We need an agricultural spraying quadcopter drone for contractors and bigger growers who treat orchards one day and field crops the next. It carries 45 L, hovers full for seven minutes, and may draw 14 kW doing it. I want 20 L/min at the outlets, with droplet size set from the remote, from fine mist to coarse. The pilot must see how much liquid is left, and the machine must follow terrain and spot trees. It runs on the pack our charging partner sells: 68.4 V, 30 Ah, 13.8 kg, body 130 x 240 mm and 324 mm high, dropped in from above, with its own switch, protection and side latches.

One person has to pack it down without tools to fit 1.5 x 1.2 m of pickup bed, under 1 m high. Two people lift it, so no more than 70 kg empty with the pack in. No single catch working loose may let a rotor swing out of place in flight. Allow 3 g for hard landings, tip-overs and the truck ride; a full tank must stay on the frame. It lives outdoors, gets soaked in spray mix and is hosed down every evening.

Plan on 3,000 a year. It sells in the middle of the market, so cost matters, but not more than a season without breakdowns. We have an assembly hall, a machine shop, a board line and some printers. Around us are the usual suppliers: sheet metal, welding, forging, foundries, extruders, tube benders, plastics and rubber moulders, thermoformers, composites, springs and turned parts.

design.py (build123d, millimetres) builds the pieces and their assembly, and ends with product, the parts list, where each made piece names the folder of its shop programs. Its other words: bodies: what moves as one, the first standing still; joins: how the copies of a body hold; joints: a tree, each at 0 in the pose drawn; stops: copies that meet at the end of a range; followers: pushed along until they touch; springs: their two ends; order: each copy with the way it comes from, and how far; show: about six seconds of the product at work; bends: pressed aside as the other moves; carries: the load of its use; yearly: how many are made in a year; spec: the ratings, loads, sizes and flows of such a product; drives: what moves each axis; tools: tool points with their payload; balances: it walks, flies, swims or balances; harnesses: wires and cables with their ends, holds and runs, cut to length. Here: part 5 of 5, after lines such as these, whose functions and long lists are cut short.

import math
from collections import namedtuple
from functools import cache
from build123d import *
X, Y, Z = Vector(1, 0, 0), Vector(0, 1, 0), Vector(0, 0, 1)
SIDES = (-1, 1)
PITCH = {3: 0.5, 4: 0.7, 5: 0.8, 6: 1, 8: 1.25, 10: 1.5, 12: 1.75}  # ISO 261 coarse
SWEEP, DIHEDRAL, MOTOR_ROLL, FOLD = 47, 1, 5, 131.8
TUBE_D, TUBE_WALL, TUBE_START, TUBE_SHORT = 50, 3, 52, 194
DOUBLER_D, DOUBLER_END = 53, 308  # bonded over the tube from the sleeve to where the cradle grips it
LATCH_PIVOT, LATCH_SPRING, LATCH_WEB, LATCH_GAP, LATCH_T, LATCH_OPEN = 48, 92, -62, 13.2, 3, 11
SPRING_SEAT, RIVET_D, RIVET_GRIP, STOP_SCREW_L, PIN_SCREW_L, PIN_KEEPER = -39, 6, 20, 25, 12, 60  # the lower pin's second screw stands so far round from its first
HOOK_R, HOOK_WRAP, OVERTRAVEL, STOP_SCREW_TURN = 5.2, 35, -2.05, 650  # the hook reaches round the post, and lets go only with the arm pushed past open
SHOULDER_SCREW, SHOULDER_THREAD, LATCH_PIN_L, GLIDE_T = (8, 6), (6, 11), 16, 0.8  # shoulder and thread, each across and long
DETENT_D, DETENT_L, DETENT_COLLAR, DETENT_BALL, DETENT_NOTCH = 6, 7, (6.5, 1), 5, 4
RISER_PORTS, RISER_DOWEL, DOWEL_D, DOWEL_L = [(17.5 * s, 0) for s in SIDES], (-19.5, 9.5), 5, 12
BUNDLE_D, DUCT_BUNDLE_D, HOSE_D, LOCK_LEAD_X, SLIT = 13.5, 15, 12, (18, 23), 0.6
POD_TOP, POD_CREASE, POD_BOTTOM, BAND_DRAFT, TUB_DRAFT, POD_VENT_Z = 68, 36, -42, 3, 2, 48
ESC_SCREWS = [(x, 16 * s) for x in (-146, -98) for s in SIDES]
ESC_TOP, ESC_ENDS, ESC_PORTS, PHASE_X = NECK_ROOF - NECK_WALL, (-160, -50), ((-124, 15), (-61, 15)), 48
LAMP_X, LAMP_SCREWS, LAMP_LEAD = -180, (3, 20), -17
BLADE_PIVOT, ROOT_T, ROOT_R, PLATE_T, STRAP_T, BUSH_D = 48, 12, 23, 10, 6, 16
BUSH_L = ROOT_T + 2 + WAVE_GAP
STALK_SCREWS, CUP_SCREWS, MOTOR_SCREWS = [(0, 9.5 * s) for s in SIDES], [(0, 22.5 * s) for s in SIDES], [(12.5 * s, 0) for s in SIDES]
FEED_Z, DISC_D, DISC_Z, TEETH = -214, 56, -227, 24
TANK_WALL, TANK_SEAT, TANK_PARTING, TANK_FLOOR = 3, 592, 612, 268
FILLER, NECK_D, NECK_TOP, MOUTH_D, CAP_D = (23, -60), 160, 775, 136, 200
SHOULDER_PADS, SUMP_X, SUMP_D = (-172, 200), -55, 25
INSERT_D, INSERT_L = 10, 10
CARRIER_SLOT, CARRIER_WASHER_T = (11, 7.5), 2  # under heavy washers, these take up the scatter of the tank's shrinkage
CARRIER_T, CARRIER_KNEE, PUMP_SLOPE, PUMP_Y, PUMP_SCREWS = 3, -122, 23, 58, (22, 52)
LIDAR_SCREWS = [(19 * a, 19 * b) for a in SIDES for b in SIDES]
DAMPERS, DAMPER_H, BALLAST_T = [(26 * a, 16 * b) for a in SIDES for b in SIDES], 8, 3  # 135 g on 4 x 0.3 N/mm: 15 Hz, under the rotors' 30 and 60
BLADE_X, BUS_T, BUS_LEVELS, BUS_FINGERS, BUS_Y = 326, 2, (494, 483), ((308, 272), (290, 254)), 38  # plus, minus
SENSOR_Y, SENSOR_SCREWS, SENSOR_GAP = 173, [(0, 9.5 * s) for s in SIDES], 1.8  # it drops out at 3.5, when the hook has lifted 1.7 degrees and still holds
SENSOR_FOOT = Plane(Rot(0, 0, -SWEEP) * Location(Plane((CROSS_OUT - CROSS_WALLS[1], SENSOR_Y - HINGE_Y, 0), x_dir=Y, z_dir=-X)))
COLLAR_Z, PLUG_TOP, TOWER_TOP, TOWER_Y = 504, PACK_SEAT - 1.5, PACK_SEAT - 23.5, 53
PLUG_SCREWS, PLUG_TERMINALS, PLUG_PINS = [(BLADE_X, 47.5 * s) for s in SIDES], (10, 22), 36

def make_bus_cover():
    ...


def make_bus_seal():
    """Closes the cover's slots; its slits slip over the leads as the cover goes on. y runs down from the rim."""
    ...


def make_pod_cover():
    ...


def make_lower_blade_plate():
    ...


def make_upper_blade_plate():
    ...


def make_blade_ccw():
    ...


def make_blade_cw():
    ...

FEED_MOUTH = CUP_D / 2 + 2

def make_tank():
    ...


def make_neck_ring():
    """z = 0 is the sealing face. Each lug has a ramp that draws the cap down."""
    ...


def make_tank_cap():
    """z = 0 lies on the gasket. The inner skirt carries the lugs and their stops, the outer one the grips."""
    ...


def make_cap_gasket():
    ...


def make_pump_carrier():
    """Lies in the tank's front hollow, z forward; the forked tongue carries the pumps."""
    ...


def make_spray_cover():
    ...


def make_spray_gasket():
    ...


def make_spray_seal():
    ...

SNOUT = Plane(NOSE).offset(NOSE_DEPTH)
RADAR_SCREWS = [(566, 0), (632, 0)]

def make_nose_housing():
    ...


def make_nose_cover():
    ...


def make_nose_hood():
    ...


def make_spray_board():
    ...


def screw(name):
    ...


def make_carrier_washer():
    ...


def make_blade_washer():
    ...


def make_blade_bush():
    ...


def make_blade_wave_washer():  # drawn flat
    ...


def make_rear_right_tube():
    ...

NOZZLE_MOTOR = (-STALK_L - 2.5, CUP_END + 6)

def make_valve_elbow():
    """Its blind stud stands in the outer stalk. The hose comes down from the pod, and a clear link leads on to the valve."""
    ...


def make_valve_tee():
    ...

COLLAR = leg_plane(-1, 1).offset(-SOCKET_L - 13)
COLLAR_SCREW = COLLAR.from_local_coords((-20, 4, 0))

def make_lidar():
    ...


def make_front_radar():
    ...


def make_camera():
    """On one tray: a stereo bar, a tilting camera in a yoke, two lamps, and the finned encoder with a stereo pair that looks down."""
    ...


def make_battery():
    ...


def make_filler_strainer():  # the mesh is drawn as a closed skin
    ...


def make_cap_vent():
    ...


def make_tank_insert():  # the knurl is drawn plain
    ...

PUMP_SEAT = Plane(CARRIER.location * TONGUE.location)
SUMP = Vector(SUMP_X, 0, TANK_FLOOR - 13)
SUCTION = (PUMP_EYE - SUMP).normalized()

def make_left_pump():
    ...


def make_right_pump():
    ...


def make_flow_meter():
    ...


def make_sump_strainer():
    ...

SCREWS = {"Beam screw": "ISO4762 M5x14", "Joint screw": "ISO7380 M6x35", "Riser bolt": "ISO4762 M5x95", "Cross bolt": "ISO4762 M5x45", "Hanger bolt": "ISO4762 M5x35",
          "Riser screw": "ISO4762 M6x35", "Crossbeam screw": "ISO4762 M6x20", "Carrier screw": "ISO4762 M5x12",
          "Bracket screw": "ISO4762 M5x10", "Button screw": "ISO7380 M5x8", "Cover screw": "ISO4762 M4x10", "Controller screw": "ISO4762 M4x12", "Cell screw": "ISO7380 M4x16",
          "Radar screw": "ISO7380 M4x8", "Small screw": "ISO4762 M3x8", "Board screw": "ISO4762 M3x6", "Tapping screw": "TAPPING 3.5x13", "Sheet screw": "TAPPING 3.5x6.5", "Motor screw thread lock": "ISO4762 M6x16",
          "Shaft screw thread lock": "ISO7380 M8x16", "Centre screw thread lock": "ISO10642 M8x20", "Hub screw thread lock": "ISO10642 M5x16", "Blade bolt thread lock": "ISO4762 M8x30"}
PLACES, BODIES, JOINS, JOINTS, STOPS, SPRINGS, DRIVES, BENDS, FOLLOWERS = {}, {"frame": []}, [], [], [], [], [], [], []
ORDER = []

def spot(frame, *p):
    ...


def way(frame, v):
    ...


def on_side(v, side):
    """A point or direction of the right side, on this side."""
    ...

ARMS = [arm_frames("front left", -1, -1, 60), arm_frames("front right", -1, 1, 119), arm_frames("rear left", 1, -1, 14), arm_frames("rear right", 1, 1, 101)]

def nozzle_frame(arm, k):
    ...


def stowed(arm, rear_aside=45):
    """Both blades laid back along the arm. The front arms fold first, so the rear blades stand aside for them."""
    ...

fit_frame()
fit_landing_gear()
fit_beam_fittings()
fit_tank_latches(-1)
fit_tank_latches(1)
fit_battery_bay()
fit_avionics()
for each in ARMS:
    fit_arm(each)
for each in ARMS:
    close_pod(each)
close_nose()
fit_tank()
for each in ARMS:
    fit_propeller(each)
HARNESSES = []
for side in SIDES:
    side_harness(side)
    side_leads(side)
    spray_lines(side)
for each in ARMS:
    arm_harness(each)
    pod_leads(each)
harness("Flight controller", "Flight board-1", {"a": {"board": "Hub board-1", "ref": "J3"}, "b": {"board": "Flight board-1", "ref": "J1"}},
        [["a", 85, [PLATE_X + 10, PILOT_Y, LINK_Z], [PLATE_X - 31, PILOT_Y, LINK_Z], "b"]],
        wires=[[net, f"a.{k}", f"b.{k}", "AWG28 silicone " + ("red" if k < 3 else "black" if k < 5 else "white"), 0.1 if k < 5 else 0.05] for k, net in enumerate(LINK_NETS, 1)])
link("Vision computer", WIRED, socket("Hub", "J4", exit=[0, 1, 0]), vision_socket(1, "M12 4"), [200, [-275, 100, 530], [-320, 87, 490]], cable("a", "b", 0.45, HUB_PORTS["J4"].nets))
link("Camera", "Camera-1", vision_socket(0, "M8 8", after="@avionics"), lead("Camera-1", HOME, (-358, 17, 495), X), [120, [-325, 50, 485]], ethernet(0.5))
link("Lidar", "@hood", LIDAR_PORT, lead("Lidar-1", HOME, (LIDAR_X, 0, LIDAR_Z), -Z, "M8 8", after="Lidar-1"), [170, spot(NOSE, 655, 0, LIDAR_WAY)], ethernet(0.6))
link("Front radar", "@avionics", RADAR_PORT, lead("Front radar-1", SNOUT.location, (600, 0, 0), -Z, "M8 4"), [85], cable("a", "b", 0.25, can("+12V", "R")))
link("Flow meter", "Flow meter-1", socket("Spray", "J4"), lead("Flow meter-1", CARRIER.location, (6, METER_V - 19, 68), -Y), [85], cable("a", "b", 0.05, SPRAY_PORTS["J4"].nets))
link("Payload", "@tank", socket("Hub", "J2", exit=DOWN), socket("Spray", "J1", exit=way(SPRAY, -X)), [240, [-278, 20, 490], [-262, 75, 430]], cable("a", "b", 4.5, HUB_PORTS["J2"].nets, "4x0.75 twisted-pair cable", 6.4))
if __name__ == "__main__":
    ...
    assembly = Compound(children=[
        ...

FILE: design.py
        *[place * make_rear_right_tube() for place in PLACES["Rear right tube"]],  # Rear right tube
        *[place * make_pod_cover() for place in PLACES["Pod cover"]],  # Pod cover
        *[place * make_valve_tee() for place in PLACES["Valve tee"]],  # Valve tee
        *[place * make_valve_elbow() for place in PLACES["Valve elbow"]],  # Valve elbow
        *[place * make_nose_cover() for place in PLACES["Nose cover"]],  # Nose cover
        *[place * make_front_radar() for place in PLACES["Front radar"]],  # Front radar
        *[place * screw(SCREWS["Radar screw"]) for place in PLACES["Radar screw"]],  # Radar screw
        *[place * make_nose_housing() for place in PLACES["Nose housing"]],  # Nose housing
        *[place * make_camera() for place in PLACES["Camera"]],  # Camera
        *[place * make_nose_hood() for place in PLACES["Nose hood"]],  # Nose hood
        *[place * make_lidar() for place in PLACES["Lidar"]],  # Lidar
        *[place * make_bus_cover() for place in PLACES["Bus cover"]],  # Bus cover
        *[place * make_bus_seal() for place in PLACES["Bus seal"]],  # Bus seal
        *[place * make_tank() for place in PLACES["Tank"]],  # Tank
        *[place * make_tank_insert() for place in PLACES["Tank insert"]],  # Tank insert
        *[place * make_neck_ring() for place in PLACES["Neck ring"]],  # Neck ring
        *[place * make_sump_strainer() for place in PLACES["Sump strainer"]],  # Sump strainer
        *[place * make_pump_carrier() for place in PLACES["Pump carrier"]],  # Pump carrier
        *[place * make_spray_board() for place in PLACES["Spray board"]],  # Spray board
        *[place * make_spray_seal() for place in PLACES["Spray seal"]],  # Spray seal
        *[place * make_spray_gasket() for place in PLACES["Spray gasket"]],  # Spray gasket
        *[place * make_spray_cover() for place in PLACES["Spray cover"]],  # Spray cover
        *[place * make_left_pump() for place in PLACES["Left pump"]],  # Left pump
        *[place * make_right_pump() for place in PLACES["Right pump"]],  # Right pump
        *[place * make_flow_meter() for place in PLACES["Flow meter"]],  # Flow meter
        *[place * make_carrier_washer() for place in PLACES["Carrier washer"]],  # Carrier washer
        *[place * screw(SCREWS["Carrier screw"]) for place in PLACES["Carrier screw"]],  # Carrier screw
        *[place * make_filler_strainer() for place in PLACES["Filler strainer"]],  # Filler strainer
        *[place * make_tank_cap() for place in PLACES["Tank cap"]],  # Tank cap
        *[place * make_cap_gasket() for place in PLACES["Cap gasket"]],  # Cap gasket
        *[place * make_cap_vent() for place in PLACES["Cap vent"]],  # Cap vent
        *[place * make_battery() for place in PLACES["Battery"]],  # Battery
        *[place * make_lower_blade_plate() for place in PLACES["Lower blade plate"]],  # Lower blade plate
        *[place * screw(SCREWS["Centre screw thread lock"]) for place in PLACES["Centre screw thread lock"]],  # Centre screw thread lock
        *[place * screw(SCREWS["Hub screw thread lock"]) for place in PLACES["Hub screw thread lock"]],  # Hub screw thread lock
        *[place * make_blade_bush() for place in PLACES["Blade bush"]],  # Blade bush
        *[place * make_blade_washer() for place in PLACES["Blade washer"]],  # Blade washer
        *[place * make_blade_cw() for place in PLACES["Blade CW"]],  # Blade CW
        *[place * make_blade_wave_washer() for place in PLACES["Blade wave washer"]],  # Blade wave washer
        *[place * make_upper_blade_plate() for place in PLACES["Upper blade plate"]],  # Upper blade plate
        *[place * screw(SCREWS["Blade bolt thread lock"]) for place in PLACES["Blade bolt thread lock"]],  # Blade bolt thread lock
        *[place * make_blade_ccw() for place in PLACES["Blade CCW"]],  # Blade CCW
    ])


def made(name, material, finish, **more):
    return {name: {"folder": name.lower().replace(" ", "_"), "material": material, "finish": finish, **more}}


def bought(name, what, finish, material, grams, threads=(), **more):
    return {name: {"bought": what, "finish": finish, "material": material, "grams": grams, **({"threads": list(threads)} if threads else {}), **more}}


def thread(d, at, along, length, male=False, pitch=None):
    return {"male": male, "d": d, "pitch": pitch or PITCH[d], "from": list(Vector(*at)), "to": list(Vector(*at) + along * length)}


ANODISED, COATED, BLACK, BLUE = "#26282c anodised", "#2c2e32 paint", "#222326 plastic", "#1c3f9e plastic"
NYLON, CAST, SHEET, PROFILE, BAR, RUBBER = "PA6-GF30", "aluminium A380", "aluminium 5052-H32", "aluminium 6063-T6", "aluminium 6061-T6", "rubber EPDM"
MOTOR = "frameless brushless outrunner motor kit 138 x 24, 68 V 3.5 kW, sensorless"
ATOMISER = "brushless nozzle motor 36 x 88 with driver, 68 V 190 W, 16000 rpm"
VALVE = "diaphragm anti-drip valve with twin outlet"
PUMP = "brushless impeller pump 68 V 150 W, 12 L/min"
DETENT = f"press-in spring ball plunger {DETENT_D} x {DETENT_L} with collar, 6 to 12 N"
PIECES = {}
for entry in [
    *(made(n, BAR, ANODISED) for n in ("Front crossbeam", "Rear crossbeam", "Stator carrier")),
    *(made(n, PROFILE, ANODISED) for n in ("Side beam", "Riser", "Battery guide")),
    *(made(n, BAR, ANODISED) for n in ("Skid", "Front cross tube", "Rear cross tube")),
    *(made(n, CAST, COATED) for n in ("Leg socket A", "Leg socket B", "Motor mount", "Pod belly", "Rotor bell", "Nozzle cup", "Controller case", "Hub cover")),
    *(made(n, "aluminium A356", COATED) for n in ("Arm sleeve A", "Arm sleeve B")),
    *(made(n, SHEET, ANODISED) for n in ("Radar hanger", "Pump carrier", "Nose plate")),
    *(made(n, "aluminium 7075-T6", ANODISED) for n in ("Lower blade plate", "Upper blade plate", "Joint plate")),
    *(made(n, NYLON, BLACK) for n in ("Arm cradle", "Tank guide", "Tee shell A", "Tee shell B", "Pod cover", "Neck floor", "Neck cowl", "Latch lever", "Nozzle stalk")),
    *(made(n, "PPA-CF30", "#2e2d2e plastic") for n in ("Blade CW", "Blade CCW")),
    *(made(n, NYLON + " V0", BLACK) for n in ("Battery socket", "Bus cover")),
    *(made(n, "ASA", BLUE) for n in ("Nose cover", "Nose hood", "Battery collar")),
    made("Spray cover", "ASA", BLACK),
    made("Ballast plate", "mild steel S235", "zinc steel"),
    *(made(n, "PBT-GF30", BLACK) for n in ("Feed ring", "Spray disc")),
    *(made(n, RUBBER, "black rubber") for n in ("Duct grommet", "Beam grommet", "Tube grommet", "Twin beam grommet", "Twin tube grommet", "Cradle liner")),
    *(made(n, "foam", "black rubber") for n in ("Cap gasket", "Hub gasket", "Hub seal", "Spray gasket", "Spray seal", "Controller gasket", "Bus seal")),  # closed-cell EPDM
    *(made(n, "FR4", "green") for n in ("Hub board", "Flight board", "Spray board")),
    *(made(n, "copper", "tin") for n in ("Plus bus plate", "Minus bus plate")),
    *(made(n, "stainless steel 304", "stainless steel") for n in ("Latch spring", "Hinge pin")),
    made("Fold latch", "stainless steel 304", "blackened steel"),
    made("Rotor shaft", "stainless steel 303", "stainless steel"),
    made("Nose housing", "ASA", "#55565a plastic"),
    made("Duct", "PVC", BLACK),
    *(made(n, "HDPE", "#ecdfc8 plastic") for n in ("Tank", "Neck ring")),
    made("Tank cap", "PP", "#4a3c36 plastic"),
    made("Tank latch", "aluminium 7075-T6", ANODISED),
    {name: {"bought": size, "finish": "stainless steel"} for name, size in SCREWS.items()},
    {name: {"bought": size, "finish": "stainless steel"} for name, size in (("Lock nut", "ISO7040 M5"), ("Disc nut", "ISO10511 M4"), ("Blade wave washer", f"DIN137 M{BUSH_D}"), ("Clinch nut", "CLINCH M5"), ("Standoff", "STANDOFF M3x8"),
     ("Pin screw", f"ISO4026 M6x{PIN_SCREW_L}"), ("Riser dowel", f"ISO2338 {DOWEL_D}x{DOWEL_L}"), ("Tank latch pin", f"ISO2338 {SHOULDER_SCREW[0]}x{LATCH_PIN_L}"),
     ("Latch rivet", f"RIVET {RIVET_D}x{RIVET_GRIP}"), ("Bearing inner ring", "BEARING 6004"), ("Bearing outer ring", "BEARING 6004"))},
    bought("Stop screw", f"blackened knurled thumb screw M8 x {STOP_SCREW_L} with hexagon socket and nylon patch", "blackened steel", "stainless steel 304", 25, [thread(8, (0, 0, 0), -Z, STOP_SCREW_L, True)]),
    bought("Stop post", "hardened stainless dowel pin 10 m6 x 70 (ISO 8734 C1)", "stainless steel", "stainless steel 420", 42),
    bought("Hinge bush", "flanged high-load polymer plain bearing 20 x 23 x 7.5, 150 MPa", BLACK, "PEEK", 2),
    bought("Carrier washer", f"heavy washer 5.3 x 15 x {CARRIER_WASHER_T} (DIN 7349)", "stainless steel", "stainless steel 304", 2.4),
    bought("Shaft washer", "large washer 8.4 x 24 x 2 (ISO 7093)", "stainless steel", "stainless steel 304", 6),
    bought("Blade washer", "PTFE friction washer 16 x 44 x 1", BLACK, "PTFE", 3),
    bought("Blade bush", f"spacer sleeve 8.2 x {BUSH_D} x {BUSH_L}", "stainless steel", "stainless steel 304", 17),
    bought("Bearing spacer", "ground spacer sleeve 20 x 25 x 15", "stainless steel", "stainless steel 304", 20),
    bought("Motor stator", MOTOR, "copper", "electrical steel M270-35A", 1450),
    bought("Magnet ring", MOTOR, COATED, "mild steel S235", 560),
    *(bought(f"{a.name.capitalize()} tube", "high-modulus carbon fibre tube 50 x 44, 2.25 times as stiff as with standard fibre, cut and drilled", "#2a2b2f plastic", "carbon fibre", 390 if a.end > 0 else 360) for a in ARMS),
    bought("Tube doubler", f"carbon fibre tube {DOUBLER_D} x {TUBE_D}, cut to length", "#2a2b2f plastic", "carbon fibre", 62),
    bought("Motor controller", "potted motor controller (ESC) 68 V 150 A, isolated PWM and CAN, two fused 68 V 4 A outputs with PWM on capped M12 sockets", ANODISED, "aluminium", 380,
           [thread(4, (x, y, ESC_TOP), -Z, 9) for x, y in ESC_SCREWS]),
    bought("Position lamp", "potted LED position lamp 68 V 2 W", "#d8202c plastic", "PC", 8, [thread(3, (0, v, 0), Z, 5) for v in LAMP_SCREWS]),
    bought("Lock sensor", "potted flush inductive proximity switch 12 V 0.1 W, range 5 mm, NPN, angled head", BLACK, "PBT", 8,
           [thread(3, SENSOR_FOOT.from_local_coords(p), SENSOR_FOOT.z_dir, 5.5) for p in SENSOR_SCREWS]),
    bought("Nozzle motor", ATOMISER, ANODISED, "aluminium", 190, [thread(3, (x, y, NOZZLE_MOTOR[0]), -Z, 7) for x, y in MOTOR_SCREWS]),
    bought("Nozzle motor shaft", ATOMISER, "stainless steel", "stainless steel 316", 35, [thread(4, (0, 0, DISC_Z + 0.5), -Z, 7, True)]),
    bought("Nozzle elbow", "push-in swivel elbow for 8 mm hose, long M6 stud with sealant", BLACK, "stainless steel 316", 10, [thread(6, (0, 0, 0), -Z, 13, True)]),
    bought("Valve elbow", "push-in elbow for 12 mm hose with M10 x 1 fixing stud", BLACK, "PP", 10, [thread(10, (0, 0, 0), -Z, 7, True, 1)]),
    bought("Valve cap", VALVE, "#e2601a plastic", "PP", 14, [thread(10, (0, 0, 0), -Z, 7, True, 1), thread(14, (0, 0, 40), Z, 6, True, 1)]),
    bought("Valve tee", VALVE, BLACK, "PP", 12, [thread(14, (0, 0, 40), Z, 7, False, 1)]),
    bought("Feed fuse", "sealed fuse holder with leads, time-lag fuse 15 A 125 V DC", BLACK, "PA6", 14),
    bought("Slot edging", "self-adhesive grommet edging, cut to length", BLACK, "PA6", 2),
    bought("Signal socket", "sealed M8 board socket, 4 pins, IP67", BLACK, "PA6", 5),
    bought("Pump socket", "sealed M12 board socket, A-coded, 4 pins 250 V 4 A, IP67", BLACK, "PA6", 9),
    bought("Power socket", "sealed M12 power board socket, S-coded, 4 pins 630 V 16 A, IP67", BLACK, "PA6", 12),
    bought("Gel damper", "silicone gel mount 8 x 8, M3 stud and nut, 0.3 N/mm", "blue rubber", "silicone", 1.5, [thread(3, (0, 0, 0), -Z, 4.5, True), thread(3, (0, 0, DAMPER_H), -Z, 4)]),
    bought("Case vent", "self-adhesive vent 12 mm, membrane on a polyester carrier ring", "white plastic", "PET", 0.1),
    bought("Lead grommet", "sealing grommet for a 9 mm hole and a 4.4 mm lead", "black rubber", RUBBER, 0.5),
    bought("Vision computer", "sealed vision computer with 2.4 GHz video and command radio, 68 V 12 W, CAN, two Ethernet ports and a radar port with 12 V", ANODISED, "aluminium", 210),
    bought("Battery plug", "blind-mate battery connector 100 V 300 A (500 A for 30 s), silver-plated, floating 1.5 mm, with guide pins and 4 signal pins", BLACK, "PBT", 110,
           [thread(5, (BLADE_X - 1, s * y, TOWER_TOP + 8), -X, 7.5) for s in SIDES for y in PLUG_TERMINALS]),
    bought("Harness clip", f"P-clip {DUCT_BUNDLE_D} mm", BLACK, "PA6", 2),
    bought("Beam hose clip", "P-clip 12 mm", BLACK, "PA6", 2),
    *(bought(f"{n} hose coupling", "quick-release hose elbow 12 mm with tube clamp 26", BLACK, "PP", 25, [thread(3, on_side(COLLAR_SCREW - COLLAR.y_dir * 4.2, s), -on_side(COLLAR.y_dir, s), 4.8)])
      for n, s in zip(("Left", "Right"), SIDES)),
    bought("Load cell", "bar load cell 50 kg with CAN output, 12 V", ANODISED, "aluminium", 65),
    bought("Tank latch screw thread lock", "socket shoulder screw 8 x 6, M6 (ISO 7379)", "stainless steel", "stainless steel 304", 9, [thread(SHOULDER_THREAD[0], (0, 0, 0), -Z, SHOULDER_THREAD[1], True)]),
    bought("Tank latch washer", f"nylon washer 8.2 x 15 x {GLIDE_T}", BLACK, "PA6", 0.1),
    *(bought(n, DETENT, "stainless steel", "stainless steel 304", 0.5) for n in ("Detent case", "Detent ball")),
    bought("Link aerial", "whip aerial 2.4 GHz with M5 stud and lead", BLACK, "ABS", 18, [thread(5, (0, 0, 0), Z, 11, True)]),
    bought("Positioning antenna", "RTK GNSS antenna with receiver and compass, CAN, 12 V 1 W", "#4c4e53 plastic", "ASA", 70),
    bought("Lidar", "dome lidar 12 V 7 W, Ethernet", "#8b8f96 plastic", "PC", 300, [thread(3, (x, y, 0), Z, 7) for x, y in LIDAR_SCREWS]),
    bought("Front radar", "millimetre-wave radar 12 V 3 W", "#2b2723 plastic", "PBT", 110, [thread(4, SNOUT.from_local_coords(p), -X, 7) for p in RADAR_SCREWS]),
    bought("Camera", "stereo camera unit with lamps and encoder 12 V 6 W, Ethernet", "#17181a plastic", "PC", 380),
    bought("Ground radar", "terrain and rear radar 12 V 5 W", "#4c4e53 plastic", "PBT", 380, [thread(4, (0, 60 * s, z), -s * Y, 9) for s in SIDES for z in (0, 24)]),
    bought("Battery", "smart lithium battery 68.4 V 30 Ah with switch, fuse, protection, thermistor, isolated CAN and side latches", "#5d554c plastic", "PC", 13800),
    bought("Filler strainer", "mesh filler basket 135 mm", "white plastic", "PP", 45),
    bought("Cap vent", "tank breather valve M10 x 1", BLACK, "PP", 10, [thread(10, (0, 0, 0), -Z, 8, True, 1)]),
    bought("Bulkhead nut", "gland lock nut M10 x 1", BLACK, "PA6", 1, [thread(10, (0, 0, 0), Z, 4, False, 1)]),
    bought("Tank insert", "blind flanged heat-set insert M5, knurled 10 x 9.5", "stainless steel", "stainless steel 316", 6, [thread(5, (0, 0, 1.5), -Z, INSERT_L - 0.5)]),
    bought("Sump strainer", "spin-weld sump strainer with drain cap and two 16 mm outlets", "#3a342e plastic", "HDPE", 50),
    bought("Flow meter", "two-channel flow meter 12 V, 15 L/min each", BLACK, "PP", 220),
    *(bought(f"{n} pump", PUMP, "#2b2c30 plastic", "PP", 480, [thread(4, (p.X, s * p.Y, p.Z), -PUMP_SEAT.z_dir, 9) for p in (PUMP_SEAT.from_local_coords((PUMP_Y, -v)) for v in PUMP_SCREWS)])
      for n, s in (("Left", 1), ("Right", -1))),
]:
    PIECES |= entry


def flight_and_stowing(turns=4):
    rotors = {f"{a.name} rotor": -a.hand * 360 * turns for a in ARMS}
    laid_back = lambda **how: {joint: value + rotors.get(joint, 0) for a in ARMS for joint, value in stowed(a, **how).items()}
    each_arm = lambda joint, value, *ends: {f"{a.name} {joint}": value for a in ARMS if a.end in ends}
    return [{"move": rotors | {d["joint"]: 720 * turns for d in DRIVES if d["joint"].endswith("disc")}, "seconds": 3.6, "steady": True},
            {"move": laid_back() | each_arm("lock", STOP_SCREW_TURN, -1, 1), "seconds": 0.8},
            {"move": each_arm("fold", OVERTRAVEL, -1, 1), "seconds": 0.2},
            {"move": each_arm("latch", LATCH_OPEN, -1, 1), "seconds": 0.2},
            {"move": each_arm("fold", FOLD, -1), "seconds": 1},
            {"move": each_arm("fold", FOLD, 1) | laid_back(rear_aside=12), "seconds": 1}]


NOZZLE = nozzle_frame(ARMS[2], 0)
product = {
    "name": "Agricultural spraying quadcopter drone",
    "yearly": 3000,
    "pieces": PIECES,
    "bodies": BODIES,
    "joins": JOINS,
    "joints": JOINTS,
    "stops": STOPS,
    "followers": FOLLOWERS,
    "springs": SPRINGS,
    "bends": BENDS,
    "drives": DRIVES,
    "tools": [{"on": "Tank-1", "at": [SUMP_X, 20, TANK_FLOOR + TANK_WALL], "payload_kg": 45}],
    "balances": True,  # it flies
    "carries": [{"on": ["Tank-1"], "newtons": 450}],
    "harnesses": HARNESSES,
    "order": ORDER,
    "show": flight_and_stowing(),
    "spec": {"grams": 57000,
             "volts": 68.4, "watts": 14000, "run_hours": 0.12, "use": "vehicle, outdoor, wet",
             "loads": [{"on": "Motor mount-3", "newtons": 470, "way": way(ARMS[2].pod, Z), "at": spot(ARMS[2].pod, 0, 30, POD_TOP)}, {"joint": "rear left fold", "newton_metres": 70}],
             "flows": [{"of": "water", "bar": 0.05, "in": [*FILLER, NECK_TOP - 70], "out": list(SUMP + SUCTION * 32), "bore": 7},
                       {"of": "water", "bar": 1, "in": spot(NOZZLE, FEED_MOUTH + 8, 0, FEED_Z + 16), "out": spot(NOZZLE, 14, 0, FEED_Z - 5), "bore": 3}]},
}
